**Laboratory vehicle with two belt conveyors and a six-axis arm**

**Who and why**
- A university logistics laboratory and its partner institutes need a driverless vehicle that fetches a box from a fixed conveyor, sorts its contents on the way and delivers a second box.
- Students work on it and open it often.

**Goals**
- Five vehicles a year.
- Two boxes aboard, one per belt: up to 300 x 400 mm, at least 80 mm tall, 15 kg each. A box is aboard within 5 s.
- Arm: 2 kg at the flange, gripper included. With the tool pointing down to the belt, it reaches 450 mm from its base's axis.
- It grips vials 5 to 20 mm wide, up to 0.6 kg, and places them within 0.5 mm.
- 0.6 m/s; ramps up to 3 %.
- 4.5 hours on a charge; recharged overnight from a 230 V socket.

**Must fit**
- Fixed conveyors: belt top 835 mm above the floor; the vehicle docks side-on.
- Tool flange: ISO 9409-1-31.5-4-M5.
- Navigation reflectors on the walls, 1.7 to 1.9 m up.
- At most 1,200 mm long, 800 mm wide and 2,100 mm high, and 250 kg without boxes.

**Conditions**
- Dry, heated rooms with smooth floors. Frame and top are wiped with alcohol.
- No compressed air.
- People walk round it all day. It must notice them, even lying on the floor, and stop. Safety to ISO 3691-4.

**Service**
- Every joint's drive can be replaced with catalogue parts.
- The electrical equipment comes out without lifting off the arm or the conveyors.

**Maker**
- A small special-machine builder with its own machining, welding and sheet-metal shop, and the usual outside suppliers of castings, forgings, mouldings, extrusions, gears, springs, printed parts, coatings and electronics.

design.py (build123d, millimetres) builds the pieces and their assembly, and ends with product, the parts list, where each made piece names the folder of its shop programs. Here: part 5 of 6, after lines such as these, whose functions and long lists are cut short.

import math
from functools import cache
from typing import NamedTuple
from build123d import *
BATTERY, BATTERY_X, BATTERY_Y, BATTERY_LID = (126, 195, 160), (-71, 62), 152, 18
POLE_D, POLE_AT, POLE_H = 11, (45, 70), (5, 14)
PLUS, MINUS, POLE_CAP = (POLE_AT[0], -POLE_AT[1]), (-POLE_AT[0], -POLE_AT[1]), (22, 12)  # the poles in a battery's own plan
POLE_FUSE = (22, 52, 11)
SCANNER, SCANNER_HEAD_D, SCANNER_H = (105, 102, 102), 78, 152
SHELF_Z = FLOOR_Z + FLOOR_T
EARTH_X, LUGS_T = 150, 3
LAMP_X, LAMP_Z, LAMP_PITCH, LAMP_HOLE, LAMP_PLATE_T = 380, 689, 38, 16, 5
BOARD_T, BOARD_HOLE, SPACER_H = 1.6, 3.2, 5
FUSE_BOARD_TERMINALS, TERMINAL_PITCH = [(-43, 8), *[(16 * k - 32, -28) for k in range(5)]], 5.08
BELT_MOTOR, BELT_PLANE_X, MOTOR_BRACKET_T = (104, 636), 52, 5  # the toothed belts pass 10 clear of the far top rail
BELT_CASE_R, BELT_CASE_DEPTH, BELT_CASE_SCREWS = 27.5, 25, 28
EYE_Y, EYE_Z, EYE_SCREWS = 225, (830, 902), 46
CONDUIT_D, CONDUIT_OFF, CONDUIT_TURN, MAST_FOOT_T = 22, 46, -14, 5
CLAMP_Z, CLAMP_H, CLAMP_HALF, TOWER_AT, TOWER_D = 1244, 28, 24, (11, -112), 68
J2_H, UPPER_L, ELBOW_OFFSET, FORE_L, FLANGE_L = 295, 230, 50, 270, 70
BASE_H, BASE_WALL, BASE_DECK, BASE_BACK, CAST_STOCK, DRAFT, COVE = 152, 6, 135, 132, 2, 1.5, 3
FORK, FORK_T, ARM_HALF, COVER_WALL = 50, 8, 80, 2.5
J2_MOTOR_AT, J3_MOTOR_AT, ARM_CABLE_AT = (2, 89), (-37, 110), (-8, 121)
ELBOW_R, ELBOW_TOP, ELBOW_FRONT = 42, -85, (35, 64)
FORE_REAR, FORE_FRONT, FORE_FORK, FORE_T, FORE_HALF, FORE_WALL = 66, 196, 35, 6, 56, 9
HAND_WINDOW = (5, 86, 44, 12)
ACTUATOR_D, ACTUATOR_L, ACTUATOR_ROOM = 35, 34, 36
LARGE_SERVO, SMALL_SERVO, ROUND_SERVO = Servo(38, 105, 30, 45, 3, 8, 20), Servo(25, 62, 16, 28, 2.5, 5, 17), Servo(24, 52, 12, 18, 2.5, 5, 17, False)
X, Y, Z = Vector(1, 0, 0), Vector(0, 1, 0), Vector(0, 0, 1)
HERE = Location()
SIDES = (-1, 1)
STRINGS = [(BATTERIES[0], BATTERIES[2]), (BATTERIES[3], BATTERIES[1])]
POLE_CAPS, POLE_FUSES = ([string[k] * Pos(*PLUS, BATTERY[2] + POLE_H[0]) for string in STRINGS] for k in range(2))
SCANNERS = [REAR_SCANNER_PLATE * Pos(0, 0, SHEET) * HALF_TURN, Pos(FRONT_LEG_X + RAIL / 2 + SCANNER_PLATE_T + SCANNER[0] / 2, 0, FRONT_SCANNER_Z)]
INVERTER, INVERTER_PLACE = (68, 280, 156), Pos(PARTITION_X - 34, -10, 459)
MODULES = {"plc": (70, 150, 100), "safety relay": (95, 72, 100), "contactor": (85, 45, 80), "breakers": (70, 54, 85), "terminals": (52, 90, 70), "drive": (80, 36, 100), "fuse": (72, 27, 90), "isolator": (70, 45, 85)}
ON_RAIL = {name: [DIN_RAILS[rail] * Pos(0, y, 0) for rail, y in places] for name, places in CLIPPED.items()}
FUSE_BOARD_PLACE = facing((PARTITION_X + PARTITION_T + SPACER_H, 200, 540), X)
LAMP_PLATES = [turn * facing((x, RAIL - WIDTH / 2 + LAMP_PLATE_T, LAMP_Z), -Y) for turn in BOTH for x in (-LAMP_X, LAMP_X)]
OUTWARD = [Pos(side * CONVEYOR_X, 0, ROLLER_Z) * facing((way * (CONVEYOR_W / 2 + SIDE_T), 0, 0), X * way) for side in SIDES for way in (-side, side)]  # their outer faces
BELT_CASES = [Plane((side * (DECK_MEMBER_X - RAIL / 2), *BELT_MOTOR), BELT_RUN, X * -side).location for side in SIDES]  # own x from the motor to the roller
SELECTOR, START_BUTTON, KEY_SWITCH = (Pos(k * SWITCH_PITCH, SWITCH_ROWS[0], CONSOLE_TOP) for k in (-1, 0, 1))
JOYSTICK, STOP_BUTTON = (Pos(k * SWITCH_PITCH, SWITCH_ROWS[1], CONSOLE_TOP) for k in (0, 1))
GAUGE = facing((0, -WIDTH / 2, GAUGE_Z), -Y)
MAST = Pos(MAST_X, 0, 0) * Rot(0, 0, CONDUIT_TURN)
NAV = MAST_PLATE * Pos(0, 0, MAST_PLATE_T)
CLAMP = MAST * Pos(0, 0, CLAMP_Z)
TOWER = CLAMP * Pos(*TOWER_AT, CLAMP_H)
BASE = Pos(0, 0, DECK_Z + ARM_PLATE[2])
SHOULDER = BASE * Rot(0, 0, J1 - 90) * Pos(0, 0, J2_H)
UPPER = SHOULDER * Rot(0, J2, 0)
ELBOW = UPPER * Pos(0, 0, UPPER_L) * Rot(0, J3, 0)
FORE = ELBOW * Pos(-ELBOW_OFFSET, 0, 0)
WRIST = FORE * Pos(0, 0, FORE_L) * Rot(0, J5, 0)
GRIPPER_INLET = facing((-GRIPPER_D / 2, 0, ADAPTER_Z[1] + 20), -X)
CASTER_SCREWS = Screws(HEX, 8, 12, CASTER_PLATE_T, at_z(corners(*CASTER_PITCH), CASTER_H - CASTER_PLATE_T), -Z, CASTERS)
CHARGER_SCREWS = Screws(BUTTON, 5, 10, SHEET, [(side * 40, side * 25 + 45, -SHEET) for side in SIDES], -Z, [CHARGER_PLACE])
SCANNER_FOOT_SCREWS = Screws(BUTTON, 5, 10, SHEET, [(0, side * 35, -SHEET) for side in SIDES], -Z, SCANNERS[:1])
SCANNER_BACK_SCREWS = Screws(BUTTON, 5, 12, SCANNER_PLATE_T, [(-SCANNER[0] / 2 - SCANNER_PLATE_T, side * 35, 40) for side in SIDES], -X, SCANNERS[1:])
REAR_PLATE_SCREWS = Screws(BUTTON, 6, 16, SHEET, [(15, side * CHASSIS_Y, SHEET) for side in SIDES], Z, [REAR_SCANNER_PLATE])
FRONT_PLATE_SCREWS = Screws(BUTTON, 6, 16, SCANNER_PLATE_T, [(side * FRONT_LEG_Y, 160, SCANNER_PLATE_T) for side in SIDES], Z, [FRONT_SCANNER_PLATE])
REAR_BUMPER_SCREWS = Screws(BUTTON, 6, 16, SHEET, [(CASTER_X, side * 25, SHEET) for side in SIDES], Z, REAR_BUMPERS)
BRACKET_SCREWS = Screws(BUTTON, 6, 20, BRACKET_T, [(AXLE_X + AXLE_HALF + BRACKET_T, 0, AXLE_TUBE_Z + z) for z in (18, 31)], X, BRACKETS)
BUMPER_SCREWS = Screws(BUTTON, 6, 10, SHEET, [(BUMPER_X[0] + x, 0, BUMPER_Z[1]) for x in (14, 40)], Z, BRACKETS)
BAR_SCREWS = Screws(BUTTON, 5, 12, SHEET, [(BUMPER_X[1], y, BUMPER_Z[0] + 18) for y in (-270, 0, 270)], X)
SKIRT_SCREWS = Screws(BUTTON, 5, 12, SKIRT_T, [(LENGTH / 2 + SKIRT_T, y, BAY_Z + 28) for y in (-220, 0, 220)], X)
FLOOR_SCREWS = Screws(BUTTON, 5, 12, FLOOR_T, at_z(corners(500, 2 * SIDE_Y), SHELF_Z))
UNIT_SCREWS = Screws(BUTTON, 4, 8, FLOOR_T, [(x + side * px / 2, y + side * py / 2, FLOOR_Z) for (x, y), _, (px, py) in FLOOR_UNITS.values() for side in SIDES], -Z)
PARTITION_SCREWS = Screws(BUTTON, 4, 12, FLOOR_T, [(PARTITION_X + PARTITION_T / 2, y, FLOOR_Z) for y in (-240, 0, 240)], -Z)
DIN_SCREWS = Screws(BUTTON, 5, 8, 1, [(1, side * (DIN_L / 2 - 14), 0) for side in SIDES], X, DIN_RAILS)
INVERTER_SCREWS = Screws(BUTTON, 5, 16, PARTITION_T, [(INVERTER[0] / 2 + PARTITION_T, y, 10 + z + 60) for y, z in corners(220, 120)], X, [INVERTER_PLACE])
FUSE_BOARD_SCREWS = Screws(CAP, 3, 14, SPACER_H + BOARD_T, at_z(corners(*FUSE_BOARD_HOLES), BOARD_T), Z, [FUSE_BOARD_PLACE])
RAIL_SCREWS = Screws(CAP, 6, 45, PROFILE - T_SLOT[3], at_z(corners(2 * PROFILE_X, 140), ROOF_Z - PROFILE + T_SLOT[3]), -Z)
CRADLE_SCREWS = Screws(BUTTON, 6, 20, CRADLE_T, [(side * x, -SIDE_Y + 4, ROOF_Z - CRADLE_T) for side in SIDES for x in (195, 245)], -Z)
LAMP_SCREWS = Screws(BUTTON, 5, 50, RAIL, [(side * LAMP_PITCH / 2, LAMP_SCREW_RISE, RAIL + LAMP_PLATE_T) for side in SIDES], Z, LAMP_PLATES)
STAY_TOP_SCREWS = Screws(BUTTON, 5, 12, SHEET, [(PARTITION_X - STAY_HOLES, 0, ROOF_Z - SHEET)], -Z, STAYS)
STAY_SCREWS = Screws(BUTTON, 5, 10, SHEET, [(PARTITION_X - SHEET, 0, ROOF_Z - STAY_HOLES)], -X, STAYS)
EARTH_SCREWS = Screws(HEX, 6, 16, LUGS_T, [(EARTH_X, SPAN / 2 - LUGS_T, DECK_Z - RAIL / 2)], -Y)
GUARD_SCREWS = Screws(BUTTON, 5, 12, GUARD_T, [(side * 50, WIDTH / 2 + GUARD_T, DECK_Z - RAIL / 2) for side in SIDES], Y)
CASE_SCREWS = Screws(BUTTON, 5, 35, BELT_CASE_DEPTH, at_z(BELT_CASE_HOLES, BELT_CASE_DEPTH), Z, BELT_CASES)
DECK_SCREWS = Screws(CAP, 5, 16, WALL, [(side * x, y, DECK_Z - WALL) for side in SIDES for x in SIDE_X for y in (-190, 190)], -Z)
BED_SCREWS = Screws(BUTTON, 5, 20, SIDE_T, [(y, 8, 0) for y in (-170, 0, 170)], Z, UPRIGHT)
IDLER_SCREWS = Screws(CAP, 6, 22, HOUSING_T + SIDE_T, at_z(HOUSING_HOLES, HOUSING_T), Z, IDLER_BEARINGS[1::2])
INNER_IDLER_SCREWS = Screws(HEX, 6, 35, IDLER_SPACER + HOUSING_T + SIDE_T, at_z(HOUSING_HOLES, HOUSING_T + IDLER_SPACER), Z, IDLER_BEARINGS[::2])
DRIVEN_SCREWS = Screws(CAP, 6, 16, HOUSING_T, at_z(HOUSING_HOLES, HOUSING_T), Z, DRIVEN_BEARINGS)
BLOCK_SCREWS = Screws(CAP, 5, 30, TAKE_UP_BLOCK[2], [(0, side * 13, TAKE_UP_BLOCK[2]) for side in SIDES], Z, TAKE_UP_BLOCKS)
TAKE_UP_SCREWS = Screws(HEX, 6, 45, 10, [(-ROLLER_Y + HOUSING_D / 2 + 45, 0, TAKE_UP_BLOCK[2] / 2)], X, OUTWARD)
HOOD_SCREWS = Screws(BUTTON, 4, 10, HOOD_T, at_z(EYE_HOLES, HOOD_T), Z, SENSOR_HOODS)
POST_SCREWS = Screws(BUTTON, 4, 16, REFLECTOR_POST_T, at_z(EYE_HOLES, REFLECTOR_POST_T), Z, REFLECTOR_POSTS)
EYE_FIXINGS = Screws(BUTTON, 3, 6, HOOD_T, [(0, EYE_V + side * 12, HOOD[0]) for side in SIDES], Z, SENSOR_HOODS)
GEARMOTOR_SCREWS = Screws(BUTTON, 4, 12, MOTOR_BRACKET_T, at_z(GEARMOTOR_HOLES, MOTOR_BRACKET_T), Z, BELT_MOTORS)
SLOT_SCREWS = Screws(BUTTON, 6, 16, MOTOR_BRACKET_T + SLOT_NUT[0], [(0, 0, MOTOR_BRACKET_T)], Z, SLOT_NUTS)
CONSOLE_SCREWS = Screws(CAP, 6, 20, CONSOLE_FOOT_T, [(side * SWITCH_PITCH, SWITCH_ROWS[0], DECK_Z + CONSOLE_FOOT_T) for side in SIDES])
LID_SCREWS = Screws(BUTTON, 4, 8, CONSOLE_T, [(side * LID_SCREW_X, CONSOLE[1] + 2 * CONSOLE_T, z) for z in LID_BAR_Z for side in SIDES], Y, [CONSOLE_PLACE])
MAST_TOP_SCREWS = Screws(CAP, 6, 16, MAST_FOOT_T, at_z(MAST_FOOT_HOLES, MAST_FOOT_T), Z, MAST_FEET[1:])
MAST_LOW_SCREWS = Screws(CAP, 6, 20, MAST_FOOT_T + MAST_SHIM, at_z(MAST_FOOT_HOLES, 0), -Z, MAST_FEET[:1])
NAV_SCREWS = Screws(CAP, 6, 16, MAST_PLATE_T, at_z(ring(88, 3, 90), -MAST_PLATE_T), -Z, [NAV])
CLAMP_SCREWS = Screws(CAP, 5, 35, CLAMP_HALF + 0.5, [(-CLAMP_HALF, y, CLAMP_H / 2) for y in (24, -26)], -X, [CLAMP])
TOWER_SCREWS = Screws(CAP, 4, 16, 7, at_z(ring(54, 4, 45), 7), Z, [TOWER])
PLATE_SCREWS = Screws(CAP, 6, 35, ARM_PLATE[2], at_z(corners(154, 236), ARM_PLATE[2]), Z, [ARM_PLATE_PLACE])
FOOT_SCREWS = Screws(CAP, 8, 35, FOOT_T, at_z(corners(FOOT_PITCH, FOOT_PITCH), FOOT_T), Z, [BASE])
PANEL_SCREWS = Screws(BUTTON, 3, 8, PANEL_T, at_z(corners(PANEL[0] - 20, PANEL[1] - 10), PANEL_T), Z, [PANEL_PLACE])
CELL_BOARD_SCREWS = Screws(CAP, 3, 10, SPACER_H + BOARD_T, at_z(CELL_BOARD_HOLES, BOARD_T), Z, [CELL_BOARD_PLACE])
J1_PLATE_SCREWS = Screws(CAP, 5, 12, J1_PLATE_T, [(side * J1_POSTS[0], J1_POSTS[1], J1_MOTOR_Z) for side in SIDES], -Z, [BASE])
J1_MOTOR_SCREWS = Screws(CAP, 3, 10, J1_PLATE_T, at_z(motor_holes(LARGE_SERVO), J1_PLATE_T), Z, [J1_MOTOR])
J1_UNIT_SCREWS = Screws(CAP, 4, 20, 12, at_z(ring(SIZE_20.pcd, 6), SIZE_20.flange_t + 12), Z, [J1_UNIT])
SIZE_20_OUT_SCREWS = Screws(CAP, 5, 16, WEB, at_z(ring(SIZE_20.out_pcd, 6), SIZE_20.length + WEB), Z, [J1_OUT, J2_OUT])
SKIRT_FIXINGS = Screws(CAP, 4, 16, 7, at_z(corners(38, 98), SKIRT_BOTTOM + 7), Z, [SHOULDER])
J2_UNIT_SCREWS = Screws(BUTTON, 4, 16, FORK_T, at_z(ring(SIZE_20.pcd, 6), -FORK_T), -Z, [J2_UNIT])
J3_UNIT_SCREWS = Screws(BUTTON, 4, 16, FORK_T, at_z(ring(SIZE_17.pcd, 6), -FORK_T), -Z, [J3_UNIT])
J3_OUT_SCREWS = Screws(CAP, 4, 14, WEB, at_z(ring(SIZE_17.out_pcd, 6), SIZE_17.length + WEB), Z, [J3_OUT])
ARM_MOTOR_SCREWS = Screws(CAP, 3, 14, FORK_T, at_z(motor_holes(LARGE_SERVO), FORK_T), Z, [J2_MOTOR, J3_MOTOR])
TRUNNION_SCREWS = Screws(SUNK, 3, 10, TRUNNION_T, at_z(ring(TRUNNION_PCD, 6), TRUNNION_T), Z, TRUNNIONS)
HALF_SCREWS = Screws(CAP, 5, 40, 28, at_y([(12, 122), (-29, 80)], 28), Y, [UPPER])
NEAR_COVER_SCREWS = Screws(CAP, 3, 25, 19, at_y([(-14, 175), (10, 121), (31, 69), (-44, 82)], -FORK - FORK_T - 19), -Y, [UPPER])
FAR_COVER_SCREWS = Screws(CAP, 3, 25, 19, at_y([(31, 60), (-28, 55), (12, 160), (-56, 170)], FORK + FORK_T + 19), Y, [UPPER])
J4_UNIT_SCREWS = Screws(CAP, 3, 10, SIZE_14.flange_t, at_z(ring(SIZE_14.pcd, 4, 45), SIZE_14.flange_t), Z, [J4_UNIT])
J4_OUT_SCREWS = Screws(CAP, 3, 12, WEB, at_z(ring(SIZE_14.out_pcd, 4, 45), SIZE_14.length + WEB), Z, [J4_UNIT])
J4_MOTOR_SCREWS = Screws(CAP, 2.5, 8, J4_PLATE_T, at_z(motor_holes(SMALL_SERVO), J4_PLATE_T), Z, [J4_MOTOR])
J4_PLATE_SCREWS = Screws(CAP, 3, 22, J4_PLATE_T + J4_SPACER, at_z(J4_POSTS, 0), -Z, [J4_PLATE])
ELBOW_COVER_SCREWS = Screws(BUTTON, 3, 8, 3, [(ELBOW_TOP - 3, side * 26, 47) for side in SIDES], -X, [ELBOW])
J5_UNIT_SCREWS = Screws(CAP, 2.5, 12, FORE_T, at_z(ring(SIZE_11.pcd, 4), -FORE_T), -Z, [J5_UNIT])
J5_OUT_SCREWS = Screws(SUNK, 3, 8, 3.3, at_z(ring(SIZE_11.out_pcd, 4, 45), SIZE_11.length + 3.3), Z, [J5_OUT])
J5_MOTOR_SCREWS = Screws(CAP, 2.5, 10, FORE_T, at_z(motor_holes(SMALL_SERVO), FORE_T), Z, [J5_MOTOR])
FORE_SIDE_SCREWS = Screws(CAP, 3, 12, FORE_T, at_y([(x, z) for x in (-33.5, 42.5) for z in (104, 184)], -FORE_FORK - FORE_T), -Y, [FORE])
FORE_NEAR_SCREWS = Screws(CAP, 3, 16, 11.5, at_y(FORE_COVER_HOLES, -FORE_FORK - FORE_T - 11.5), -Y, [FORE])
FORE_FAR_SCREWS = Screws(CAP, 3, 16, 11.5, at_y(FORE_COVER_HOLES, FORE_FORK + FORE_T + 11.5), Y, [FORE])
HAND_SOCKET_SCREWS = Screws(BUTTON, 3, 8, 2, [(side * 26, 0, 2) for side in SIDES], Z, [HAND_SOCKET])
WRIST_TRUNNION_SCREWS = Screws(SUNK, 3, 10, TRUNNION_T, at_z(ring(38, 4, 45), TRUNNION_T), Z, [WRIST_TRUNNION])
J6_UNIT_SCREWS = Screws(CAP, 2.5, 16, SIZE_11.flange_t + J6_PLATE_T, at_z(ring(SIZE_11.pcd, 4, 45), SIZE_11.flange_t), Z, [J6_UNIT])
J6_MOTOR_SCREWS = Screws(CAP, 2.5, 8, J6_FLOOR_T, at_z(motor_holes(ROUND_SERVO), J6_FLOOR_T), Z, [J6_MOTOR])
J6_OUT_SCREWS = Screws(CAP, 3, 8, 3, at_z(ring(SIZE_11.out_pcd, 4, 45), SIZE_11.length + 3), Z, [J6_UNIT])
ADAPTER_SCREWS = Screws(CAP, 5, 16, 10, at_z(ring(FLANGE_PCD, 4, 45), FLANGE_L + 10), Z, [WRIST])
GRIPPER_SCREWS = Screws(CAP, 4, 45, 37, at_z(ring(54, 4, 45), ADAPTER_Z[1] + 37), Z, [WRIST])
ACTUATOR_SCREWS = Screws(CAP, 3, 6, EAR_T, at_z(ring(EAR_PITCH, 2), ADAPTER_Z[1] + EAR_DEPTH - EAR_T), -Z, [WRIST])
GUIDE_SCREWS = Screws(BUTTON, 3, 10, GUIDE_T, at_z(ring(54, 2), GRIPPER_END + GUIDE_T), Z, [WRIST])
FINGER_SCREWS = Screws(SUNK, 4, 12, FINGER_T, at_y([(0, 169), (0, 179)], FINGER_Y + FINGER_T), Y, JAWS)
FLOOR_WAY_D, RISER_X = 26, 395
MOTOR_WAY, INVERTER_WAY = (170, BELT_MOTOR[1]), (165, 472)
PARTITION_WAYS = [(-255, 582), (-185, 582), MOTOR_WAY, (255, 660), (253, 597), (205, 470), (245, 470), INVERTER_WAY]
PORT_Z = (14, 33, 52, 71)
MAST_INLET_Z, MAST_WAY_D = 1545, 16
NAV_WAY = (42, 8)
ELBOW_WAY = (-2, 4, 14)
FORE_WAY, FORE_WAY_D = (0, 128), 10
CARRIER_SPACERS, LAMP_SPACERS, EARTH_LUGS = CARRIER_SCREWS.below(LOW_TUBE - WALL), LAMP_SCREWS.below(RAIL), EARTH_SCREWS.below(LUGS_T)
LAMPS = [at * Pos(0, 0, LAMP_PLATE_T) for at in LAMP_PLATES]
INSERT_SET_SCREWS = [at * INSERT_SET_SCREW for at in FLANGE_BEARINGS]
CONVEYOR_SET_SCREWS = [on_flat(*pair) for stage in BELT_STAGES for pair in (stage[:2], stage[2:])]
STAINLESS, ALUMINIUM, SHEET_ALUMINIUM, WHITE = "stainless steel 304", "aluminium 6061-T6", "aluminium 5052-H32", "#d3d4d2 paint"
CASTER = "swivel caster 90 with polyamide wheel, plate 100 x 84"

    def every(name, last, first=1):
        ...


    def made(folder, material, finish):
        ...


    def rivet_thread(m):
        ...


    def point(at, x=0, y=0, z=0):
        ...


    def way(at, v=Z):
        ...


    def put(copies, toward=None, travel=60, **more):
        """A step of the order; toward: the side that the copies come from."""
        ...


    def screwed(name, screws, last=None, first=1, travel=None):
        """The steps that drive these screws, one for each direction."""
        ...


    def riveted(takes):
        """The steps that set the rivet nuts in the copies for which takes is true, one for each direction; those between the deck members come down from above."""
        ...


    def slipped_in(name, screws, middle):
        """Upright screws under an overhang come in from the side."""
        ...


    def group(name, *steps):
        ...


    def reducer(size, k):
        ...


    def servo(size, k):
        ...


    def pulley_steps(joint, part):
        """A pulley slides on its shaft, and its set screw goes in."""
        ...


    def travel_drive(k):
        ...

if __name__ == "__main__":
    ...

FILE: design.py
    def conveyor(k):
        """Built aside, with the belt on before its outer side closes it; 1 is the rear one."""
        out, inner, outer, pair = X * SIDES[k - 1], 2 * k - 1, 2 * k, (2 * k - 1, 2 * k)
        steps = [
            group(f"bed {k}", put(f"Bed-{k}"), *riveted(lambda wall: wall == f"Bed-{k}")),
            group(f"idler {k}", put(f"Roller tube-{inner}"), put(f"Roller end-{inner}", out), put(f"Roller end-{4 + k}", -out)),
            group(f"roller {k}", put(f"Roller tube-{outer}"), put(f"Roller end-{outer}", out), put(f"Roller drive end-{k}", -out))]
        build = [
            put(f"Side plate-{inner}"), put(f"@bed {k}", out), *screwed("Bed screw", BED_SCREWS, 3 * inner, 3 * inner - 2), put(f"Nut plate-{inner}", out),
            put([f"@idler {k}"], out, 90), put([f"@roller {k}"], out, 90), put(f"Conveyor belt-{k}", out, 380), put(f"Nut plate-{outer}", out), put(f"Side plate-{outer}", out),
            *screwed("Bed screw", BED_SCREWS, 3 * outer, 3 * outer - 2)]
        for n in pair:
            side = way(OUTWARD[n - 1])
            build += [put([f"Bearing housing-{b}", f"Bearing insert-{b}"], side) for b in (n, n + 4)]
            build += [put(every("Idler spacer", outer, inner), side, 20), *screwed("Inner idler screw", INNER_IDLER_SCREWS, outer, inner)] if n == inner else screwed("Idler screw", IDLER_SCREWS, outer, inner)
            build += screwed("Housing screw", DRIVEN_SCREWS, 2 * n, 2 * n - 1)
            build += [step for b in (n, n + 4) for step in screwed("Insert set screw", INSERT_SET_SCREWS, b, b, 10)]
            build += [put(f"Take-up block-{n}", side), *screwed("Block screw", BLOCK_SCREWS, 2 * n, 2 * n - 1), put(f"Lock nut-{n}", side, 20), *screwed("Take-up screw", TAKE_UP_SCREWS, n, n)]
        build += [put(f"Roller pulley-{k}", -out, 20), *screwed("Conveyor set screw", CONVEYOR_SET_SCREWS, inner, inner, 16)]
        steps += [group(f"conveyor {k}", *build), put(f"@conveyor {k}", Z, 120), *screwed("Deck screw", DECK_SCREWS, 4 * k, 4 * k - 3, 65)]
        for n in pair:
            steps += [
                group(f"eye {n}", put(f"Sensor hood-{n}"), put(f"Light barrier-{n}", -out, 35), *screwed("Barrier screw", EYE_FIXINGS, 2 * n, 2 * n - 1)),
                put(f"@eye {n}", out), *screwed("Hood screw", HOOD_SCREWS, 2 * n, 2 * n - 1),
                put(f"Reflector post-{n}", Z, 90), *screwed("Post screw", POST_SCREWS, 2 * n, 2 * n - 1), put(f"Reflector-{n}", out, 20)]
        return steps

    def belt_drive(k):
        out = X * SIDES[k - 1]
        return [
            group(f"belt motor {k}", put(f"Motor bracket-{k}"), put([f"Belt gearmotor-{k}", f"Belt gearmotor shaft-{k}"], out, 40), *screwed("Gearmotor screw", GEARMOTOR_SCREWS, 4 * k, 4 * k - 3),
                  put(f"Gearmotor pulley-{k}", -out, 20), *screwed("Conveyor set screw", CONVEYOR_SET_SCREWS, 2 * k, 2 * k, 20)),
            group(f"motor rail {k}", put(f"Motor rail-{k}"), put(every("Slot nut", 2 * k, 2 * k - 1), Y, 175), put(f"@belt motor {k}", -Z), *screwed("Slot screw", SLOT_SCREWS, 2 * k, 2 * k - 1)),
            put(f"@motor rail {k}", path=[[0, 0, -10], [0, 620, 0]]), *screwed("Rail screw", RAIL_SCREWS, 2 * k, 2 * k - 1),
            put(("Rear drive belt-1", "Front drive belt-1")[k - 1], in_place="wound"),
            put(f"Belt case-{k}", path=[list(-out * BELT_CASE_DEPTH), way(BELT_CASES[k - 1], X * 300)]), *screwed("Case screw", CASE_SCREWS, 2 * k, 2 * k - 1)]

    NEAR, FAR, AHEAD, TOOL = way(UPPER, -Y), way(UPPER, Y), way(FORE), way(WRIST)
    BACK, TOOL_BACK = way(FORE, -Z), way(WRIST, -Z)
    TOP_RAIL_COPIES = ["Near top rail-1", "Far top rail-1"]
    WELDMENT = [
        group("axle beam", put("Rear axle tube-1"), put(every("Axle tie", 2), X), put("Front axle tube-1", X), put(["Axle cap-1", "Axle cap-4"], Y), put(["Axle cap-2", "Axle cap-3"], -Y)),
        put(every("Chassis rail", 2)), put("Tray-1", Z), put(every("Caster riser", 2), Z), put(every("Rear leg", 2), Z), put(every("Front riser", 2), Z), put("@axle beam", X), put(every("Outrigger", 2), Z),
        put("Outrigger cap-1", -Y), put("Outrigger cap-2", Y), put(every("Caster pad", 2), -Z, 20), put("Floor member-1", Z), put("Bottom rail-1", -Y), put("Bottom rail-2", Y),
        put(["Floor member-2", "Rear bottom rail-1", "Front bottom rail-1"], Z), put(every("Front leg", 2), X),
        put(every("Post", 4), Z), put(["Rear top rail-1", "Front top rail-1"], Z), put(TOP_RAIL_COPIES, Z), put(every("Deck member", 2), Z),
        *riveted(lambda wall: not wall.startswith("Bed"))]
    UNDERCARRIAGE = [
        *[put([f"Caster {part}-{k}" for part in ("plate", "fork", "wheel")], Y * SIDES[k - 1], 120) for k in (1, 2)], put(every("Caster screw", 8), path=[[0, 0, -30], [-150, 0, 0]]),
        *travel_drive(1), *travel_drive(2),
        group("rear scanner", put("Rear scanner plate-1"), put("Safety scanner-1", Z), *screwed("Scanner foot screw", SCANNER_FOOT_SCREWS)),
        put("@rear scanner", Z, 420), *screwed("Rear plate screw", REAR_PLATE_SCREWS),
        group("front scanner", put("Front scanner plate-1"), put("Safety scanner-2", X), *screwed("Scanner back screw", SCANNER_BACK_SCREWS)),
        put("@front scanner", X, 200), *screwed("Front plate screw", FRONT_PLATE_SCREWS),
        put(every("Rear bumper", 2), -X, 140), *screwed("Rear bumper screw", REAR_BUMPER_SCREWS), put(every("Bumper bracket", 2), X), *screwed("Bracket screw", BRACKET_SCREWS),
        group("bumper", put("Front bumper-1"), put("Bumper bar-1", -X), *screwed("Bar screw", BAR_SCREWS)), put("@bumper", X, 160), *screwed("Bumper screw", BUMPER_SCREWS),
        put("Skirt-1", X, 80), *screwed("Skirt screw", SKIRT_SCREWS),
        put(every("Tie rod", 4), path=[[0, 0, 12], [0, -400, 0]]), put(every("Tie nut", 4), -Z, 20), put(["Charger-1", "Volt display-1", "Current display-1"], -Y, 420), *screwed("Charger screw", CHARGER_SCREWS),
        *[put([f"Battery-{k}", f"Battery lid-{k}"], -Y if k % 2 else Y, 280) for k in range(1, 5)],
        put(every("Battery bar", 2), path=[[0, 0, 20], [0, -500, 0]]), put(every("Tie nut", 8, 5), path=[[0, 0, 20], [0, -400, 0]]),
        *[put(f"Pole {part}-{k}", path=[[0, 0, 12], [0, 150 * side, 0]]) for part in ("cap", "fuse") for k, side in enumerate(SIDES, 1)]]
    FLOOR_COPIES = [f"{name}-1" for name in ("Controller", "Computer", "Small supply", "Large supply", "Radio", "Network switch", "Short duct", "Long duct")]
    RAIL_COPIES = {1: ["PLC-1", "Safety relay-1", *every("Contactor", 2), "Breakers-1"], 2: ["Terminals-1", *every("Motor drive", 4), "Main fuse-1", "Isolator-1", "Inverter fuse-1"]}
    BAY = [
        *belt_drive(1), *belt_drive(2), put("Drive guard-1", Y, 90), *screwed("Guard screw", GUARD_SCREWS),
        put("Earth lugs-1", -Y, 10), *screwed("Earth screw", EARTH_SCREWS), put("Cradle-1", path=[[0, 0, -12], [0, -220, 0]]), *screwed("Cradle screw", CRADLE_SCREWS),
        group("partition", put("Partition-1"), put(every("Partition grommet", len(PARTITION_WAYS)), X, 15), put(["Inverter-1", "Mains plug-1"], -X), *screwed("Inverter screw", INVERTER_SCREWS), put(every("DIN rail", 2), X), *screwed("DIN rail screw", DIN_SCREWS),
              put(RAIL_COPIES[1] + RAIL_COPIES[2], X), put(every("Fuse board spacer", 4), X), put("Fuse board-1", X), *screwed("Fuse board screw", FUSE_BOARD_SCREWS)),
        group("equipment", put("Bay floor-1"), put(every("Floor grommet", 7), Z, 10), put(FLOOR_COPIES, Z), *screwed("Unit screw", UNIT_SCREWS), put("@partition", Y, 620), *screwed("Partition screw", PARTITION_SCREWS)),
        put("@equipment", path=[[0, 0, 3], [0, -650, 0]]), *slipped_in("Floor screw", FLOOR_SCREWS, HERE),
        *[put(f"Partition stay-{k}", Y * side, 50) for k, side in enumerate(SIDES, 1)], *screwed("Stay top screw", STAY_TOP_SCREWS), *screwed("Stay screw", STAY_SCREWS),
        *[put(every("Lamp spacer", 2 * k, 2 * k - 1), path=[[-44 * v for v in way(at)], [math.copysign(12, at.position.X), 0, 0], [0, 0, -45], [120 * v for v in way(at)]]) for k, at in enumerate(LAMP_PLATES, 1)],
        *[step for k in range(1, 5) for step in (group(f"lamp {k}", put(f"Lamp plate-{k}"), put(f"Lamp-{k}", way(LAMPS[k - 1]), 30)),
                                                 put(f"@lamp {k}", path=[[0, 0, -50], [100 * v for v in way(LAMPS[k - 1])]]))], *screwed("Lamp screw", LAMP_SCREWS)]
    J6_REDUCER = [f"J6 {part}-1" for part in ("circular spline", "flexspline", "wave generator")]
    ARM = [
        group("waist motor", put("Waist motor plate-1"), put(servo("Large", 1), -Z, 30), *screwed("J1 motor screw", J1_MOTOR_SCREWS), *pulley_steps(1, "pinion")),
        group("waist unit", put(reducer(20, 1)), *pulley_steps(1, "pulley")),
        group("panel", put("Connector panel-1"), put(every("Base connector", 2), Y, 25), put(every("Cell board spacer", 2), -Y), put("Cell board-1", -Y), *screwed("Cell board screw", CELL_BOARD_SCREWS)),
        group("base", put("Base-1"), put("@waist unit", -Z, 180), *screwed("J1 unit screw", J1_UNIT_SCREWS), put("@waist motor", -Z, 130), *screwed("J1 plate screw", J1_PLATE_SCREWS),
              put("J1 belt-1", in_place="wound"), put("@panel", Y, 30), *screwed("Panel screw", PANEL_SCREWS)),
        put("Arm plate-1", Z, 140), *screwed("Plate screw", PLATE_SCREWS), put("@base", Z, 160), *screwed("Foot screw", FOOT_SCREWS),
        group("waist", put("Waist plate-1"), put("Waist tube-1", Z, 75)), put("@waist", Z, 75), *screwed("Size 20 output screw", SIZE_20_OUT_SCREWS, 6), put("Shoulder-1", Z, 20), *screwed("Shoulder screw", SKIRT_FIXINGS),
        put(reducer(20, 2), NEAR, 45), *screwed("Size 20 output screw", SIZE_20_OUT_SCREWS, 12, 7), put("Trunnion-1", FAR, 20), *screwed("Trunnion screw", TRUNNION_SCREWS, 6),
        put("Upper arm near-1", NEAR, 110), *screwed("J2 unit screw", J2_UNIT_SCREWS), put(every("Dowel", 2), FAR, 20),
        group("roll unit", put(reducer(14, 1)), *pulley_steps(4, "pulley")),
        group("roll motor", put("Roll motor plate-1"), put(servo("Small", 1), BACK, 25), *screwed("J4 motor screw", J4_MOTOR_SCREWS), *pulley_steps(4, "pinion")),
        group("elbow", put("Elbow-1"), put(reducer(17, 1), FAR, 40), *screwed("J3 output screw", J3_OUT_SCREWS), put("Trunnion-2", NEAR, 20), *screwed("Trunnion screw", TRUNNION_SCREWS, 12, 7),
              put("@roll unit", AHEAD, 50), *screwed("J4 unit screw", J4_UNIT_SCREWS), put(every("Roll motor spacer", 2), BACK, 20), put("@roll motor", BACK, 80), *screwed("J4 plate screw", J4_PLATE_SCREWS),
              put("J4 belt-1", in_place="wound")),
        put("@elbow", FAR, 20), put(["Trunnion bearing outer-2", "Trunnion bearing inner-2"], NEAR, 15),
        group("far leg", put("Upper arm far-1"), put("Window plug-1", NEAR, 10)),
        put("@far leg", FAR, 110), *screwed("Upper arm screw", HALF_SCREWS, travel=75), *screwed("J3 unit screw", J3_UNIT_SCREWS), put(["Trunnion bearing outer-1", "Trunnion bearing inner-1"], FAR, 15),
        put(servo("Large", 2), FAR, 135), put(servo("Large", 3), NEAR, 135), *screwed("Arm motor screw", ARM_MOTOR_SCREWS),
        *[step for joint in (2, 3) for step in (*pulley_steps(joint, "pulley"), *pulley_steps(joint, "pinion"), put(f"J{joint} belt-1", in_place="wound"))],
        group("forearm", put("Forearm-1"), put("Roll tube-1", path=[way(FORE, Z * 50), way(FORE, Y * -60)])), put("@forearm", AHEAD, 50), *screwed("J4 output screw", J4_OUT_SCREWS), put(servo("Small", 2), NEAR, 95), *screwed("J5 motor screw", J5_MOTOR_SCREWS),
        group("flange unit", put("Flange motor plate-1"), put(servo("J6", 1), TOOL_BACK, 25), *screwed("J6 motor screw", J6_MOTOR_SCREWS), put(J6_REDUCER, TOOL, 20)),
        group("wrist", put("Wrist-1"), put(reducer(11, 1), FAR, 20), *screwed("J5 output screw", J5_OUT_SCREWS, travel=50),
              put("@flange unit", TOOL, 90), *screwed("J6 unit screw", J6_UNIT_SCREWS, travel=37), put("Shaft seal-1", TOOL, 10), put("Tool flange-1", TOOL, 15), *screwed("J6 output screw", J6_OUT_SCREWS, travel=18),
              put("Wrist trunnion-1", NEAR, 10), *screwed("Wrist trunnion screw", WRIST_TRUNNION_SCREWS)),
        put("@wrist", NEAR, 95), *screwed("J5 unit screw", J5_UNIT_SCREWS), put(every("Dowel", 4, 3), NEAR, 20), put("Forearm side-1", NEAR, 20), *screwed("Forearm side screw", FORE_SIDE_SCREWS), put("Forearm grommet-1", NEAR, 12),
        put(["Wrist bearing outer-1", "Wrist bearing inner-1"], NEAR, 10), put("Wrist bush-1", NEAR, 20), *pulley_steps(5, "pulley"), *pulley_steps(5, "pinion"), put("J5 belt-1", in_place="wound"),
        put("Hand socket-1", NEAR, 15), *screwed("Hand socket screw", HAND_SOCKET_SCREWS), put("Elbow cover-1", way(FORE, -X), 85), *screwed("Elbow cover screw", ELBOW_COVER_SCREWS),
        put(["Upper cover near-1", "Forearm cover near-1"], NEAR, 30), put(["Upper cover far-1", "Forearm cover far-1"], FAR, 30),
        *screwed("Near cover screw", NEAR_COVER_SCREWS), *screwed("Far cover screw", FAR_COVER_SCREWS), *screwed("Forearm near screw", FORE_NEAR_SCREWS), *screwed("Forearm far screw", FORE_FAR_SCREWS)]
    GRIPPER = [
        group("adapter", put("Adapter-1"), put("Flange pin-1", TOOL_BACK, 15)), put("@adapter", TOOL, 15), *screwed("Adapter screw", ADAPTER_SCREWS, travel=28),
        group("actuator", put(["Actuator-1", "Actuator rod-1"]), put("Wedge-1", TOOL, 10)),
        group("gripper", put("Gripper body-1"), put("@actuator", TOOL_BACK, 75), *screwed("Actuator screw", ACTUATOR_SCREWS), put("Gland-1", way(WRIST, -X), 10),
              put(every("Jaw", 2), TOOL, 25), put(every("Jaw pin", 2), way(WRIST, -X), 50)),
        put("@gripper", TOOL, 15), *screwed("Gripper screw", GRIPPER_SCREWS, travel=80), put("Jaw guide-1", TOOL, 35), *screwed("Guide screw", GUIDE_SCREWS),
        put("Finger-1", FAR, 20), put("Finger-2", NEAR, 20), *screwed("Finger screw", FINGER_SCREWS)]
    SWITCHES = [f"{name}-1" for name in ("Selector", "Start button", "Key switch", "Joystick", "Stop button")]
    TOP_WORKS = [
        group("console", put("Console shell-1"), put("Console foot-1", Y), put(every("Lid bar", 2), Y), put("Gauge-1", -Y)), put("@console", -Y, 110), *screwed("Console screw", CONSOLE_SCREWS),
        group("lid", put("Console lid-1"), put(SWITCHES, Z)), put("@lid", Z, 240), *screwed("Lid screw", LID_SCREWS),
        group("mast", put("Mast plate-1"), put(["Mast-1", "Conduit-1"], -Z), put("Mast foot-2", -Z, 430), put("Mast foot-1", -Z), put(["Mast bush-1", "Conduit bush-1"], -Z, 15)), put("@mast", -X, 80),
        *screwed("Mast top screw", MAST_TOP_SCREWS), put(every("Mast shim", 2), X, 40), *screwed("Mast low screw", MAST_LOW_SCREWS),
        put([f"Navigation scanner {part}-1" for part in ("base", "housing", "head")], Z), *screwed("Navigation scanner screw", NAV_SCREWS),
        put("Tower bracket-1", way(CLAMP, X)), put("Tower clamp-1", way(CLAMP, -X)), *screwed("Clamp screw", CLAMP_SCREWS),
        put([f"{name}-1" for name in ("Tower base", "Green module", "Amber module", "Red module", "Tower cap")], -Y, 80), *slipped_in("Tower screw", TOWER_SCREWS, TOWER),
        put("Pendant lead-1", Z), put(["Pendant-1", "Pendant screen-1", "Pendant stop-1"], Z)]

    def joined(how, *pairs):
        return [[a, b, how] for a, b in pairs]

    WELDS = [
        *[(f"Chassis rail-{k}", other) for k in (1, 2) for other in ("Tray-1", f"Caster riser-{k}", f"Rear leg-{k}", f"Front riser-{k}")],
        *[(f"Outrigger-{k}", f"{name}-{k}") for k in (1, 2) for name in ("Caster riser", "Outrigger cap", "Caster pad")],
        *[pair for k in (1, 2) for pair in ((f"Rear leg-{k}", "Floor member-1"), (f"Front riser-{k}", "Rear axle tube-1"), (f"Front leg-{k}", "Floor member-2"), (f"Front leg-{k}", "Front axle tube-1"),
                                            (f"Axle cap-{k}", "Front axle tube-1"), (f"Axle cap-{k + 2}", "Rear axle tube-1"), (f"Axle tie-{k}", "Front axle tube-1"), (f"Axle tie-{k}", "Rear axle tube-1"))],
        *[(rails[(k - 1) // 2], f"Post-{k}") for rails in (TOP_RAIL_COPIES, every("Bottom rail", 2)) for k in range(1, 5)],
        *[(f"{end} {level} rail-1", f"Post-{k}") for end, posts in (("Front", (1, 3)), ("Rear", (2, 4))) for level in ("top", "bottom") for k in posts],
        *[(f"{member} member-{k}", rail) for member, rails in (("Deck", TOP_RAIL_COPIES), ("Floor", every("Bottom rail", 2))) for k in (1, 2) for rail in rails],
        *[(f"Roller tube-{k}", f"Roller end-{k}") for k in range(1, 5)], *[pair for k in (1, 2) for pair in ((f"Roller tube-{2 * k - 1}", f"Roller end-{4 + k}"), (f"Roller tube-{2 * k}", f"Roller drive end-{k}"))],
        ("Console shell-1", "Console foot-1"), *[("Console shell-1", bar) for bar in every("Lid bar", 2)], *[(tube, plate) for tube in ("Mast-1", "Conduit-1") for plate in ("Mast plate-1", *every("Mast foot", 2))]]

    def route(bend, *legs):
        """Stations (body, point, direction) along straight runs whose corners are rounded to the radius bend, or as wide as the runs allow. A leg: body, place, corners."""
        knots = [(body, (at * Pos(p)).position) for body, at, points in legs for p in points]
        runs = [b - a for (_, a), (_, b) in zip(knots, knots[1:])]
        room = [run.length * (1 if k in (0, len(runs) - 1) else 0.5) for k, run in enumerate(runs)]
        stations = [(*knots[0], runs[0].normalized())]
        for k, (body, corner) in enumerate(knots[1:-1]):
            u, v = runs[k].normalized(), runs[k + 1].normalized()
            back = min(bend * math.tan(math.radians(u.get_angle(v) / 2)), room[k], room[k + 1])
            stations += [(body, corner - u * back, u), (body, corner + v * back, v)]
        stations.append((*knots[-1], runs[-1].normalized()))
        return [this for this, following in zip(stations, stations[1:]) if (this[1] - following[1]).length > 1] + stations[-1:]

    def laid(bend, *points):
        return route(bend, ("frame", HERE, points))

    def lane(trunk, k, count, d):
        """The k-th of count cables of diameter d that lie side by side along a trunk."""
        side, stations = Plane((0, 0, 0), z_dir=trunk[0][2]).x_dir, []
        side = side.rotate(Axis((0, 0, 0), trunk[0][2]), 360 * k / count) * (0.51 * d / math.sin(math.pi / count))
        for (_, _, before), (body, at, heading) in zip(trunk[:1] + trunk, trunk):
            if before.cross(heading).length > 1e-6:
                side = side.rotate(Axis((0, 0, 0), before.cross(heading)), before.get_angle(heading))
            stations.append((body, at + side, heading))
        return stations

    def cable(d, colour, *stretches):
        return {"d": d, "finish": f"{colour} rubber", "through": [[body, [round(v, 2) for v in at], [round(v, 4) for v in heading]] for stations in stretches for body, at, heading in stations]}

    def lead(d, colour, *points, bend=0):
        return cable(d, colour, laid(bend or 4 * d, *points))

    def loom(d, trunk, strands):
        """Cables that share a trunk; each strand: colour, its corners before the trunk, its corners after it."""
        return [cable(d, colour, laid(4 * d, *head), lane(trunk, k, len(strands), d), laid(4 * d, *tail)) for k, (colour, head, tail) in enumerate(strands)]

    def terminal(name, pole, row, out, k=0):
        """A terminal of a module on the DIN rails, and the corner that stands ahead of it at x = out."""
        depth, _, h = MODULES[name]
        x, y, z = point(ON_RAIL[name][k], 0.68 * depth, 9 * pole, row * 0.38 * h)
        return [(x, y, z), (out, y, z)]

    def into(*where, **which):
        return terminal(*where, **which)[::-1]

    def socket(k, out, y=0):
        """The safe-torque-off socket on the face of a motor drive, and the corner ahead of it."""
        x, y, z = point(ON_RAIL["drive"][k], MODULES["drive"][0] + 4, y)
        return [(x, y, z), (out, y, z)]

    def pole(battery, at, z):
        """The top of a battery's pole, and the corner above it at the height z."""
        x, y, top = point(battery, *at, BATTERY[2] + POLE_H[1])
        return [(x, y, top), (x, y, z)]

    def outlet(k, along, z):
        """The fused side of a string's plus, and the corner above it at the height z."""
        x, y, top = point(POLE_FUSES[k], 0, along, POLE_FUSE[2])
        return [(x, y, top), (x, y, z)]

    def behind(switch, x=0):
        return [point(switch, x, 8, -42), point(switch, x, 26, -52)]

    def fused(k, out, sign=0):
        """The input (0) or an output of the fuse board; sign: 1 its plus pole, -1 its minus pole, 0 both, for a cable with two cores."""
        (u, v), off = FUSE_BOARD_TERMINALS[k], sign * TERMINAL_PITCH / 2
        x, y, z = point(FUSE_BOARD_PLACE, *((u - off, v) if k else (u, v + off)), BOARD_T)
        return [(x, y, z), (out, y, z)]

    # Supply rails
    #   24 V battery rail, 63 A: two strings of two 12.8 V 40 Ah batteries, plus to plus and minus to minus, each with a 40 A fuse on its free plus; then the main fuse, the isolator
    #     and the terminals, whose upper row is plus and whose lower row is minus. Every lead of this rail, the charger's and the inverter's too, is a single core of 16 mm2 (8 across, 85 A).
    #     The charger gives 20 A; its mains inlet is on its front, and its cord stays at the charging place.
    #   24 V inverter rail, 27 A at the controller's 500 W: behind its own 50 A fuse and ahead of the contactors, so that no stop takes the supply from the arm's controller. The PLC switches the inverter on.
    #   24 V drive rail, 25 A: behind the 25 A breaker and both contactors, in series; it feeds only the four motor drives, which limit their own inrush.
    #   24 V control rail, 10 A: behind the 10 A breaker and the main switch, on the fuse board: 1 PLC, 2 safety relay and scanners, 3 navigation scanner, 4 and 5 the converters.
    #   24 V steadied, 8 A (large supply): computer. 12 V, 8 A (small supply): radio and network switch.
    #   230 V, 4.3 A (inverter): the arm's controller, by the red lead. 3.4 V, 0.11 mA (cell board): all six absolute encoders while the arm is off; the cell's 2.4 Ah last two years of that.
    #   Minus returns to the terminals. Inverter, controller and charger each have an earth wire to the frame's earth screw.
    #   A lead to a sensor, lamp, switch or motor is one cable with all its cores.
    # Drivers and inputs
    #   Travel motors with brakes and encoders: motor drives 1 and 2, 4 A rated and 13 A peak, by the 8 mm cables. Belt motors: drives 3 and 4, 2 A and 4 A.
    #   J1 to J6 with brakes and encoders: the controller's amplifiers, 0.9 A rated and 2.7 A peak, by the two machine cables and one bundle each inside the arm, to the plug on each motor's encoder.
    #   The gripper's stepper has its driver built in: 24 V and its open and shut signals come from the controller's hand outputs, by the same machine cables and the hand socket.
    #   Light barriers, lamps, signal tower, key switch, joystick and gauge: PLC. Navigation scanner, controller, PLC and computer: network switch. Charger's signal lead: computer.
    # Stop circuit: stop button, pendant's stop and each safety scanner have a two-channel input of their own on the safety relay.
    #   A person in a scanner's field: the relay takes the torque off the four drives, whose brakes close, and opens the controller's two-channel stop input, which halts the arm under control.
    #     When the field has been clear for two seconds, wheels and belts go on by themselves, but only with the arm parked.
    #     The arm never does, since one can stand unseen between the fields, within its reach: the relay keeps its stop input open until it is reset at the pendant, from outside the fields.
    #   A stop button: the same, and both contactors drop, each on its own output. The start button closes them again, but only if both mirror contacts report open contactors.
    EARTH = [point(EARTH_LUGS[0], 0, -6, LUGS_T / 2), point(EARTH_LUGS[0], 0, -36, LUGS_T / 2)]
    (NEAR_MINUS, _), (FAR_MINUS, _) = STRINGS
    INVERTER_END = point(INVERTER_PLACE, y=INVERTER[1] / 2)[1]
    SUPPLY = [
        *[lead(8, "red", *pole(first, PLUS, 266), *pole(second, MINUS, 266)[::-1]) for first, second in STRINGS],
        lead(8, "black", *pole(FAR_MINUS, MINUS, 270), *pole(NEAR_MINUS, MINUS, 270)[::-1]),
        lead(8, "red", *outlet(1, 35, 282), *outlet(0, 35, 282)[::-1]),
        lead(8, "red", *outlet(0, 24, 300), (200, 30, 316), (RISER_X, 30, 316), *into("fuse", -0.5, -1, RISER_X)),
        lead(8, "black", *pole(NEAR_MINUS, MINUS, 325), (RISER_X, -225, 325), *into("terminals", 0, -1, RISER_X)),
        lead(8, "black", (-190, 80, 200), (-190, 240, 200), (-190, 240, 305), *pole(FAR_MINUS, MINUS, 305)[::-1]),
        lead(8, "red", (-220, 80, 200), (-220, 198, 200), (-220, 198, 285), *outlet(1, 24, 285)[::-1]),
        lead(4, "white", (-75, -140, 460), (-100, -140, 460), (-100, -190, 460), (-185, -190, 460), (-202, -205, 448), (-200, -255, 428), (-220, -326, 412), (-242, -326, 340), (-262, -290, 284), (-264, -225, 205), (-264, -170, 205), bend=60),
        lead(8, "red", *terminal("fuse", 0.5, 1, 432), *into("isolator", -0.5, -1, 432)),
        lead(8, "red", *terminal("isolator", -0.5, 1, 446), *into("terminals", 4, 1, 446)),
        lead(8, "red", *terminal("terminals", 3, 1, 456), *into("fuse", -0.5, -1, 456, k=1)),
        lead(8, "red", *terminal("terminals", 2, 1, 466), *into("breakers", -1, -1, 466)),
        lead(5, "red", *terminal("breakers", 2, 1, 412), *into("contactor", 1.5, -1, 412, k=1)),
        lead(5, "red", *terminal("contactor", -1.5, 1, 412, 1), *into("contactor", 1.5, -1, 412)),
        lead(5, "red", *terminal("contactor", -1.5, 1, 436), *into("drive", -1, 1, 436)),
        lead(4, "black", *terminal("terminals", 4, -1, 408), *into("drive", -1, -1, 408)),
        *[lead(4, colour, *terminal("drive", 1, row, 408, k), *into("drive", -1, row, 408, k=k + 1)) for colour, row in (("red", 1), ("black", -1)) for k in range(3)],
        lead(3, "black", *terminal("terminals", -1, -1, 418), *fused(0, 418, -1)[::-1]),
        *[lead(3, "#7fa32a", *EARTH, *tail) for tail in (
            [(250, 215, 690), (272, 215, 545), (272, 130, 545)],
            [(-180, 262, 690), (-180, 225, 520), (-180, 180, 520)],
            [(-315, 262, 696), (-345, 230, 440), (-345, 230, 300), (-245, 150, 230), (-245, 80, 230)])],
        *[lead(d, colour, *head, (head[1][0], y, z), (x, y, z), (x, INVERTER_END, z), bend=26) for d, colour, head, x, y, z in (
            (8, "red", terminal("fuse", 0.5, 1, 420, 1), 262, INVERTER_WAY[0], INVERTER_WAY[1] + 5), (8, "black", terminal("terminals", -3, -1, 430), 276, INVERTER_WAY[0], INVERTER_WAY[1] - 4),
            (3, "blue", terminal("plc", 6, -1, 408), 250, INVERTER_WAY[0] + 7, INVERTER_WAY[1]))],
        lead(10, "#c4472f", (272, -166, 497), (272, -166, 410), (226, -150, 409), (200, 120, 409), (-100, 205, 409), (-280, 222, 420), (-280, 180, 450), bend=45),
        lead(4, "blue", *fused(1, 420), (420, -100, 590), *into("plc", 7, -1, 420)),
        lead(4, "blue", *fused(2, 426), (426, 10, 590), *into("safety relay", 0, -1, 426)),
        *loom(3, laid(25, (380, 205, 470), (150, 205, 470), (-140, 90, 440), (-140, -150, 440)), [
            (colour, [*fused(k, 415 + j, sign), (415 + j, 205, 470), (395, 205, 470)], [(-140, y + 16, z), (-140, y, z), (-110, y, z), (x, end, z + rise)])
            for k, y, x, end, rise in ((4, -190, -72.5, -198, 30), (5, -265, -58, -259, 8)) for colour, sign, z, j in (("red", 1, 430, 0), ("grey", -1, 446, 4))]),
        lead(4, "grey", (-67, -198, 496), (-67, -198, 517), (-30, -185, 517), (-30, -152, 517)),
        *[lead(3, "grey", (-53, y, 476), (-53, y, 515), (x, -230, 515), (x, -230, top)) for y, x, top in ((-262, 196, 492), (-256, 156, 486))]]
    MOTOR_LEADS = [
        *[lead(8, "black", (251, side * 80, 70), (283, side * 80, 70), (283, side * 80, z), (RISER_X, y, z), *into("drive", 0, -1, RISER_X, k=k)) for k, side, y, z in ((0, -1, -152, 335), (1, 1, -110, 335))],
        lead(5, "grey", (-224.5, *BELT_MOTOR), (-260, *BELT_MOTOR), (-260, 255, 600), (452, 255, 600), *into("drive", 0, -1, 452, k=2)),
        lead(5, "grey", (224.5, *BELT_MOTOR), (262, *BELT_MOTOR), (262, *MOTOR_WAY), (444, *MOTOR_WAY), *into("drive", 0, -1, 444, k=3)),
        *[lead(3, "blue", *terminal("plc", 1 + k, -1, 414), *into("drive", 0, 1, 414, k=k)) for k in range(4)],
        # safe torque off, from drive to drive; the two coils; the loop through both mirror contacts
        lead(3, "#e0b820", *terminal("safety relay", 1, -1, 424), *socket(3, 424, 8)[::-1]), *[lead(3, "#e0b820", *socket(k + 1, 416, -8), *socket(k, 416, 8)[::-1]) for k in range(3)],
        *[lead(3, "blue", *terminal("safety relay", 3 - k, 1, 420 + 6 * k), *into("contactor", -0.5, 1, 420 + 6 * k, k=k)) for k in range(2)],
        lead(3, "#e0b820", *terminal("safety relay", 3, -1, 404), *into("contactor", -0.5, -1, 404)), lead(3, "#e0b820", *terminal("contactor", 0.5, 1, 404), *into("contactor", 0.5, 1, 404, k=1)),
        lead(3, "#e0b820", *terminal("contactor", -0.5, -1, 420, 1), *into("safety relay", 2, -1, 420))]
    NAV_FOOT = point(NAV, *NAV_WAY)
    SENSOR_LEADS = [
        lead(5, "black", (319, -10, 184), (319, -10, 275), (RISER_X, -50, 285), (RISER_X, -50, 440), (432, -52, 470), *into("safety relay", -2, -1, 432)),
        lead(5, "black", point(SCANNERS[0], -44, 0, SCANNER[2] + 22), (-331, 0, 310), (-345, 225, 325), (-345, 225, 430), (-300, 248, 476), (438, 248, 476), *into("safety relay", -1, -1, 438)),
        *[lead(5, colour, (NAV_FOOT[0], NAV_FOOT[1] + y, NAV_FOOT[2]), (NAV_FOOT[0], NAV_FOOT[1] + y, 1600), point(MAST, 56, y, MAST_INLET_Z), point(MAST, -6, y, MAST_INLET_Z), point(MAST, -6, y, 318), (-385 - y, 225, 318), (-385 - y, 225, 440), *tail)
          for colour, y, tail in (("#1d7a5a", -3, [(-100, 225, 440), (196, 150, 440), (196, -159.5, 440)]), ("blue", 3, [(-300, 242, 464), (400, 242, 464), *fused(3, 400)[::-1]]))],
        lead(3, "grey", (LAMP_X, -248, LAMP_Z), *into("plc", -7, 1, LAMP_X)),
        lead(3, "grey", (LAMP_X, 248, LAMP_Z), (LAMP_X, 200, LAMP_Z), (432, 120, 700), (432, -60, 700), *into("plc", 7, 1, 432)),
        *[lead(3, "black", (472, y, 858), (472, y, 838), (484, y, 818), (484, y, 696), *into("plc", pole, 1, 440)) for y, pole in ((-EYE_Y, -6), (EYE_Y, 6))],
        *loom(3, laid(25, (-330, 255, 660), (450, 255, 660), (450, -90, 700)), [(colour, head, [(450, -104, 700), *into("plc", 3 - 2 * k, 1, 450)]) for k, (colour, head) in enumerate([
            ("grey", [(-LAMP_X, 248, LAMP_Z), (-LAMP_X, 225, LAMP_Z), (-370, 225, 660), (-350, 248, 660)]),
            ("grey", [(-LAMP_X, -248, LAMP_Z), (-LAMP_X, -232, 700), (-420, -160, 700), (-400, 255, 664), (-350, 255, 664)]),
            *[("black", [(-472, y, 858), (-472, y, 838), (-484, y, 818), (-484, y, 690), (-440, y, 680), (-410, 255, z), (-350, 255, z)]) for y, z in ((-EYE_Y, 660), (EYE_Y, 656))],
            ("black", [*[point(MAST, *p) for p in ((*TOWER_AT, CLAMP_Z + CLAMP_H + 150), (*TOWER_AT, CLAMP_Z - 16), (0, -78, CLAMP_Z - 16), (0, 5 - CONDUIT_OFF, CLAMP_Z - 16), (0, 5 - CONDUIT_OFF, 305))],
                       (-385, 232, 305), (-385, 232, 652), (-350, 250, 652)])])]),
        *loom(3, laid(25, (0, -245, 860), (0, -245, 648), (0, -90, 648), (190, -95, 648), (215, -185, 582), (390, -185, 582)), [
            (colour, [*head, (0, -245, 875)], [(402, -185, 582), (end[0][0], -185, 582), *end]) for colour, head, end in [
                ("red", behind(SELECTOR, -4), into("breakers", -1, 1, 428)), ("red", behind(SELECTOR, 4), fused(0, 430, 1)[::-1]),
                ("blue", behind(START_BUTTON), into("safety relay", -3, 1, 432)), ("blue", behind(KEY_SWITCH), into("plc", -5, -1, 434)), ("blue", behind(JOYSTICK), into("plc", -4, -1, 436)),
                ("blue", [point(GAUGE, z=-36), point(GAUGE, z=-66)], into("plc", -1, -1, 438)),
                ("blue", [point(STOP_BUTTON, z=-42), point(STOP_BUTTON, z=-62)], into("safety relay", -3, -1, 440))]])]
    PORTS = [SHELF_Z + z + 3 for z in PORT_Z]
    DATA_LEADS = [
        *[lead(5, "white", (156, -257, PORTS[k + 1]), (156, -290, PORTS[k + 1]), (196, -290, PORTS[k]), (196, -257, PORTS[k])) for k in range(3)],
        lead(5, "white", (196, -257, PORTS[3]), (196, -290, PORTS[3]), (180, -285, 545), (75, -215, 535), (75, -152, 517)),
        lead(5, "grey", (-226, -122, 445), (-215, -190, 445), (-205, -245, 412), (-263, -264, 405), (-330, -250, 405), (-416, -170, 405), (-416, 195, 405), (-330, 195, 405), (-300, 250, 405), (180, 230, 405), (188, 100, 425), (188, -159.5, 425), bend=50),
        lead(5, "grey", *terminal("plc", -7, -1, 418), (418, -249, 587), (204, -249, 587), (204, -120, 545), (204, -120, 470), (204, -159.5, 470)),
        # the pendant's stop and reset, from the controller; and the controller's stop input
        *[lead(5, colour, (x, 180, z - 4), (x, 250, z - 4), (290, 250, z), (458, 250, z), *into("safety relay", pin, 1, 458)) for colour, x, z, pin in (("grey", -230, 594, -1), ("#e0b820", -245, 600, 0))],
        lead(8, "#d8402e", (145, 72, 866), (130, 130, 868), (34, 200, 868), (34, 205, 570), (-200, 222, 560), (-200, 180, 560), bend=35),
        # the machine cables, with their spare length in loops
        lead(16, "black", (-16, 170, 831), (-16, 225, 831), (-16, 225, 520), (-135, 120, 490), (-100, -110, 480), (-130, -165, 486), (-187, -195, 517), (-232, -205, 600), (-256, -200, 670), (-320, -205, 690), (-385, -218, 655),
             (-416, -232, 589), (-428, -245, 503), (-398, -255, 432), (-343, -258, 408), (-292, -252, 455), (-250, -238, 545), (-220, -200, 575), (-220, -132, 570), bend=200),
        lead(16, "black", (16, 170, 831), (16, 225, 831), (16, 225, 540), (-100, 120, 520), (-92, -100, 515), (-137, -162, 518), (-183, -180, 552), (-222, -178, 620), (-285, -175, 680), (-356, -185, 660), (-398, -200, 607),
             (-412, -215, 538), (-406, -225, 462), (-362, -228, 436), (-307, -225, 458), (-275, -270, 530), (-184, -245, 570), (-184, -132, 570), bend=200)]

    # Inside the arm each motor has one bundle of thin wires; they twist in the hollow joints.
    HARNESS_D, HARNESS_BEND, COVER_Y = 3.2, 14, FORK + FORK_T + 12
    UP_TO_SHOULDER = [("frame", BASE, [(-16, 118, 56), (-16, 98, 56), (-36, 78, 56), (-36, 22, 56), (0, 0, 56)]), ("shoulder", SHOULDER, [(0, 0, -95), (0, 16, -60), (0, 16, 0)])]
    UP_TO_BOX = [*UP_TO_SHOULDER, ("upper arm", UPPER, [(0, COVER_Y, 0), (ARM_CABLE_AT[0], COVER_Y, ARM_CABLE_AT[1])])]
    UP_TO_ELBOW = [*UP_TO_BOX, ("upper arm", UPPER, [(ARM_CABLE_AT[0], -COVER_Y, ARM_CABLE_AT[1]), (3, -COVER_Y, 170), (0, -COVER_Y, UPPER_L)]), ("elbow", ELBOW, [(0, *ELBOW_WAY[:2])])]
    TO_FAR_COVER = route(HARNESS_BEND, *UP_TO_SHOULDER, ("upper arm", UPPER, [(0, COVER_Y, 0), (-4, COVER_Y, 60)]))
    TO_NEAR_COVER = route(HARNESS_BEND, *UP_TO_BOX, ("upper arm", UPPER, [(ARM_CABLE_AT[0], -FORK - FORK_T, ARM_CABLE_AT[1])]))
    MOTOR_END = LARGE_SERVO.length - FORK
    TO_ELBOW = route(HARNESS_BEND, *UP_TO_ELBOW, ("elbow", ELBOW, [(-ELBOW_R, *ELBOW_WAY[:2])]))
    TO_FOREARM = route(HARNESS_BEND, *UP_TO_ELBOW, ("elbow", FORE, [(0, 0, ELBOW_WAY[1])]), ("forearm", FORE, [(0, 0, FORE_REAR + 9)]))
    FORE_COVER_Y, INLET_Z = -FORE_FORK - FORE_T - 9, GRIPPER_INLET.position.Z
    HARNESS = [
        lead(HARNESS_D, "grey", *[point(BASE, *p) for p in ((16, 118, 56), (12, 98, 56), (0, 98, 12), (0, 80, 12))]),
        *[lead(2, "red", *[point(BASE, *p) for p in ((side * 19, 118, 59), (side * 19, 102, 59), (side * 19, 102, 79), (side * 19, BASE_BACK - SPACER_H - BOARD_T, 79))]) for side in SIDES],
        *[cable(HARNESS_D, "grey", lane(trunk, k, 6, HARNESS_D), route(10, *tail)) for k, (trunk, tail) in enumerate([
            (TO_FAR_COVER, [("upper arm", UPPER, [(-2, COVER_Y, 74), *[(J2_MOTOR_AT[0], y, J2_MOTOR_AT[1]) for y in (COVER_Y, MOTOR_END)]])]),
            (TO_NEAR_COVER, [("upper arm", UPPER, [(-16, -COVER_Y - 2, 118), *[(J3_MOTOR_AT[0], -y, J3_MOTOR_AT[1]) for y in (COVER_Y + 2, MOTOR_END)]])]),
            (TO_ELBOW, [("elbow", ELBOW, [(-52, -4, 2), (-68, -8, 0), (-68, -8, -28), (-68, 11, -28)])]),
            (TO_FOREARM, [("forearm", FORE, [(4, -8, 115), (4, -10, 148)])]),
            (TO_FOREARM, [("forearm", FORE, [(0, 0, 100), (FORE_WAY[0], 0, FORE_WAY[1]), (FORE_WAY[0], FORE_COVER_Y, FORE_WAY[1]), (0, FORE_COVER_Y, FORE_L)]), ("wrist", WRIST, [(0, -14.4, 0), (0, -14.4, -13), (0, -11, -19)])]),
            (TO_FOREARM, [("forearm", FORE, [(HAND_WINDOW[0], -20, HAND_WINDOW[1]), (HAND_WINDOW[0], -FORE_FORK - FORE_T, HAND_WINDOW[1])])])])],
        # The gripper's leads, 560 long, are gripped in the gland; their loop has the 240 to spare that a whole turn of J6 winds up with the wrist straight.
        *[cable(2, "#8b8a86", route(150, ("forearm", FORE, [(HAND_WINDOW[0] + side * 4, y, HAND_WINDOW[1]) for y in (-48, -85)] + [(35 + side * 4, -170, 80), (82 + side * 3, -215, 112)]),
                                    ("tool", WRIST, [(88, -176, 106 + side * 3), (14, -100, 120 + side * 3), (-54, -24, 134 + side * 3), (-62, side * 1.1, INLET_Z), (-ACTUATOR_D / 2, side * 1.1, INLET_Z)]))) for side in SIDES]]
    CABLES = [*SUPPLY, *MOTOR_LEADS, *SENSOR_LEADS, *DATA_LEADS, *HARNESS]

    product = {
        "name": "Laboratory AGV with two belt conveyors and a six-axis arm",
        "yearly": 5,
        "pieces": {
            # frame and chassis
            "Near top rail": made("near_top_rail", STAINLESS, "stainless steel"),
            "Far top rail": made("far_top_rail", STAINLESS, "stainless steel"),
            "Bottom rail": made("bottom_rail", STAINLESS, "stainless steel"),
            "Post": made("post", STAINLESS, "stainless steel"),
            "Rear top rail": made("rear_top_rail", STAINLESS, "stainless steel"),
            "Front top rail": made("front_top_rail", STAINLESS, "stainless steel"),
            "Rear bottom rail": made("rear_bottom_rail", STAINLESS, "stainless steel"),
            "Front bottom rail": made("front_bottom_rail", STAINLESS, "stainless steel"),
            "Deck member": made("deck_member", STAINLESS, "stainless steel"),
            "Floor member": made("floor_member", STAINLESS, "stainless steel"),
            "Chassis rail": made("chassis_rail", STAINLESS, "stainless steel"),
            "Caster riser": made("caster_riser", STAINLESS, "stainless steel"),
            "Rear leg": made("rear_leg", STAINLESS, "stainless steel"),
            "Front riser": made("front_riser", STAINLESS, "stainless steel"),
            "Front leg": made("front_leg", STAINLESS, "stainless steel"),
            "Outrigger": made("outrigger", STAINLESS, "stainless steel"),
            "Outrigger cap": made("outrigger_cap", STAINLESS, "stainless steel"),
            "Front axle tube": made("front_axle_tube", STAINLESS, "stainless steel"),
            "Rear axle tube": made("rear_axle_tube", STAINLESS, "stainless steel"),
            "Axle cap": made("axle_cap", STAINLESS, "stainless steel"),
            "Axle tie": made("axle_tie", STAINLESS, "stainless steel"),
            "Caster pad": made("caster_pad", STAINLESS, "stainless steel"),
            "Tray": made("tray", STAINLESS, "stainless steel"),
            "M5 rivet nut": {"bought": "flush rivet nut M5, A2", "finish": "stainless steel", "material": "stainless steel 304", "grams": 2, "threads": rivet_thread(5)},
            "M6 rivet nut": {"bought": "flush rivet nut M6, A2", "finish": "stainless steel", "material": "stainless steel 304", "grams": 4, "threads": rivet_thread(6)},
            # casters and travel drives
            "Caster plate": {"bought": CASTER, "finish": "zinc steel", "grams": 200},
            "Caster fork": {"bought": CASTER, "finish": "zinc steel", "grams": 300},
            "Caster wheel": {"bought": CASTER, "finish": "#e6e1d8 plastic", "material": "PA6", "grams": 130},
            "Caster screw": {"bought": CASTER_SCREWS.name},
            "Wheel carrier": made("wheel_carrier", ALUMINIUM, "#55524e paint"),
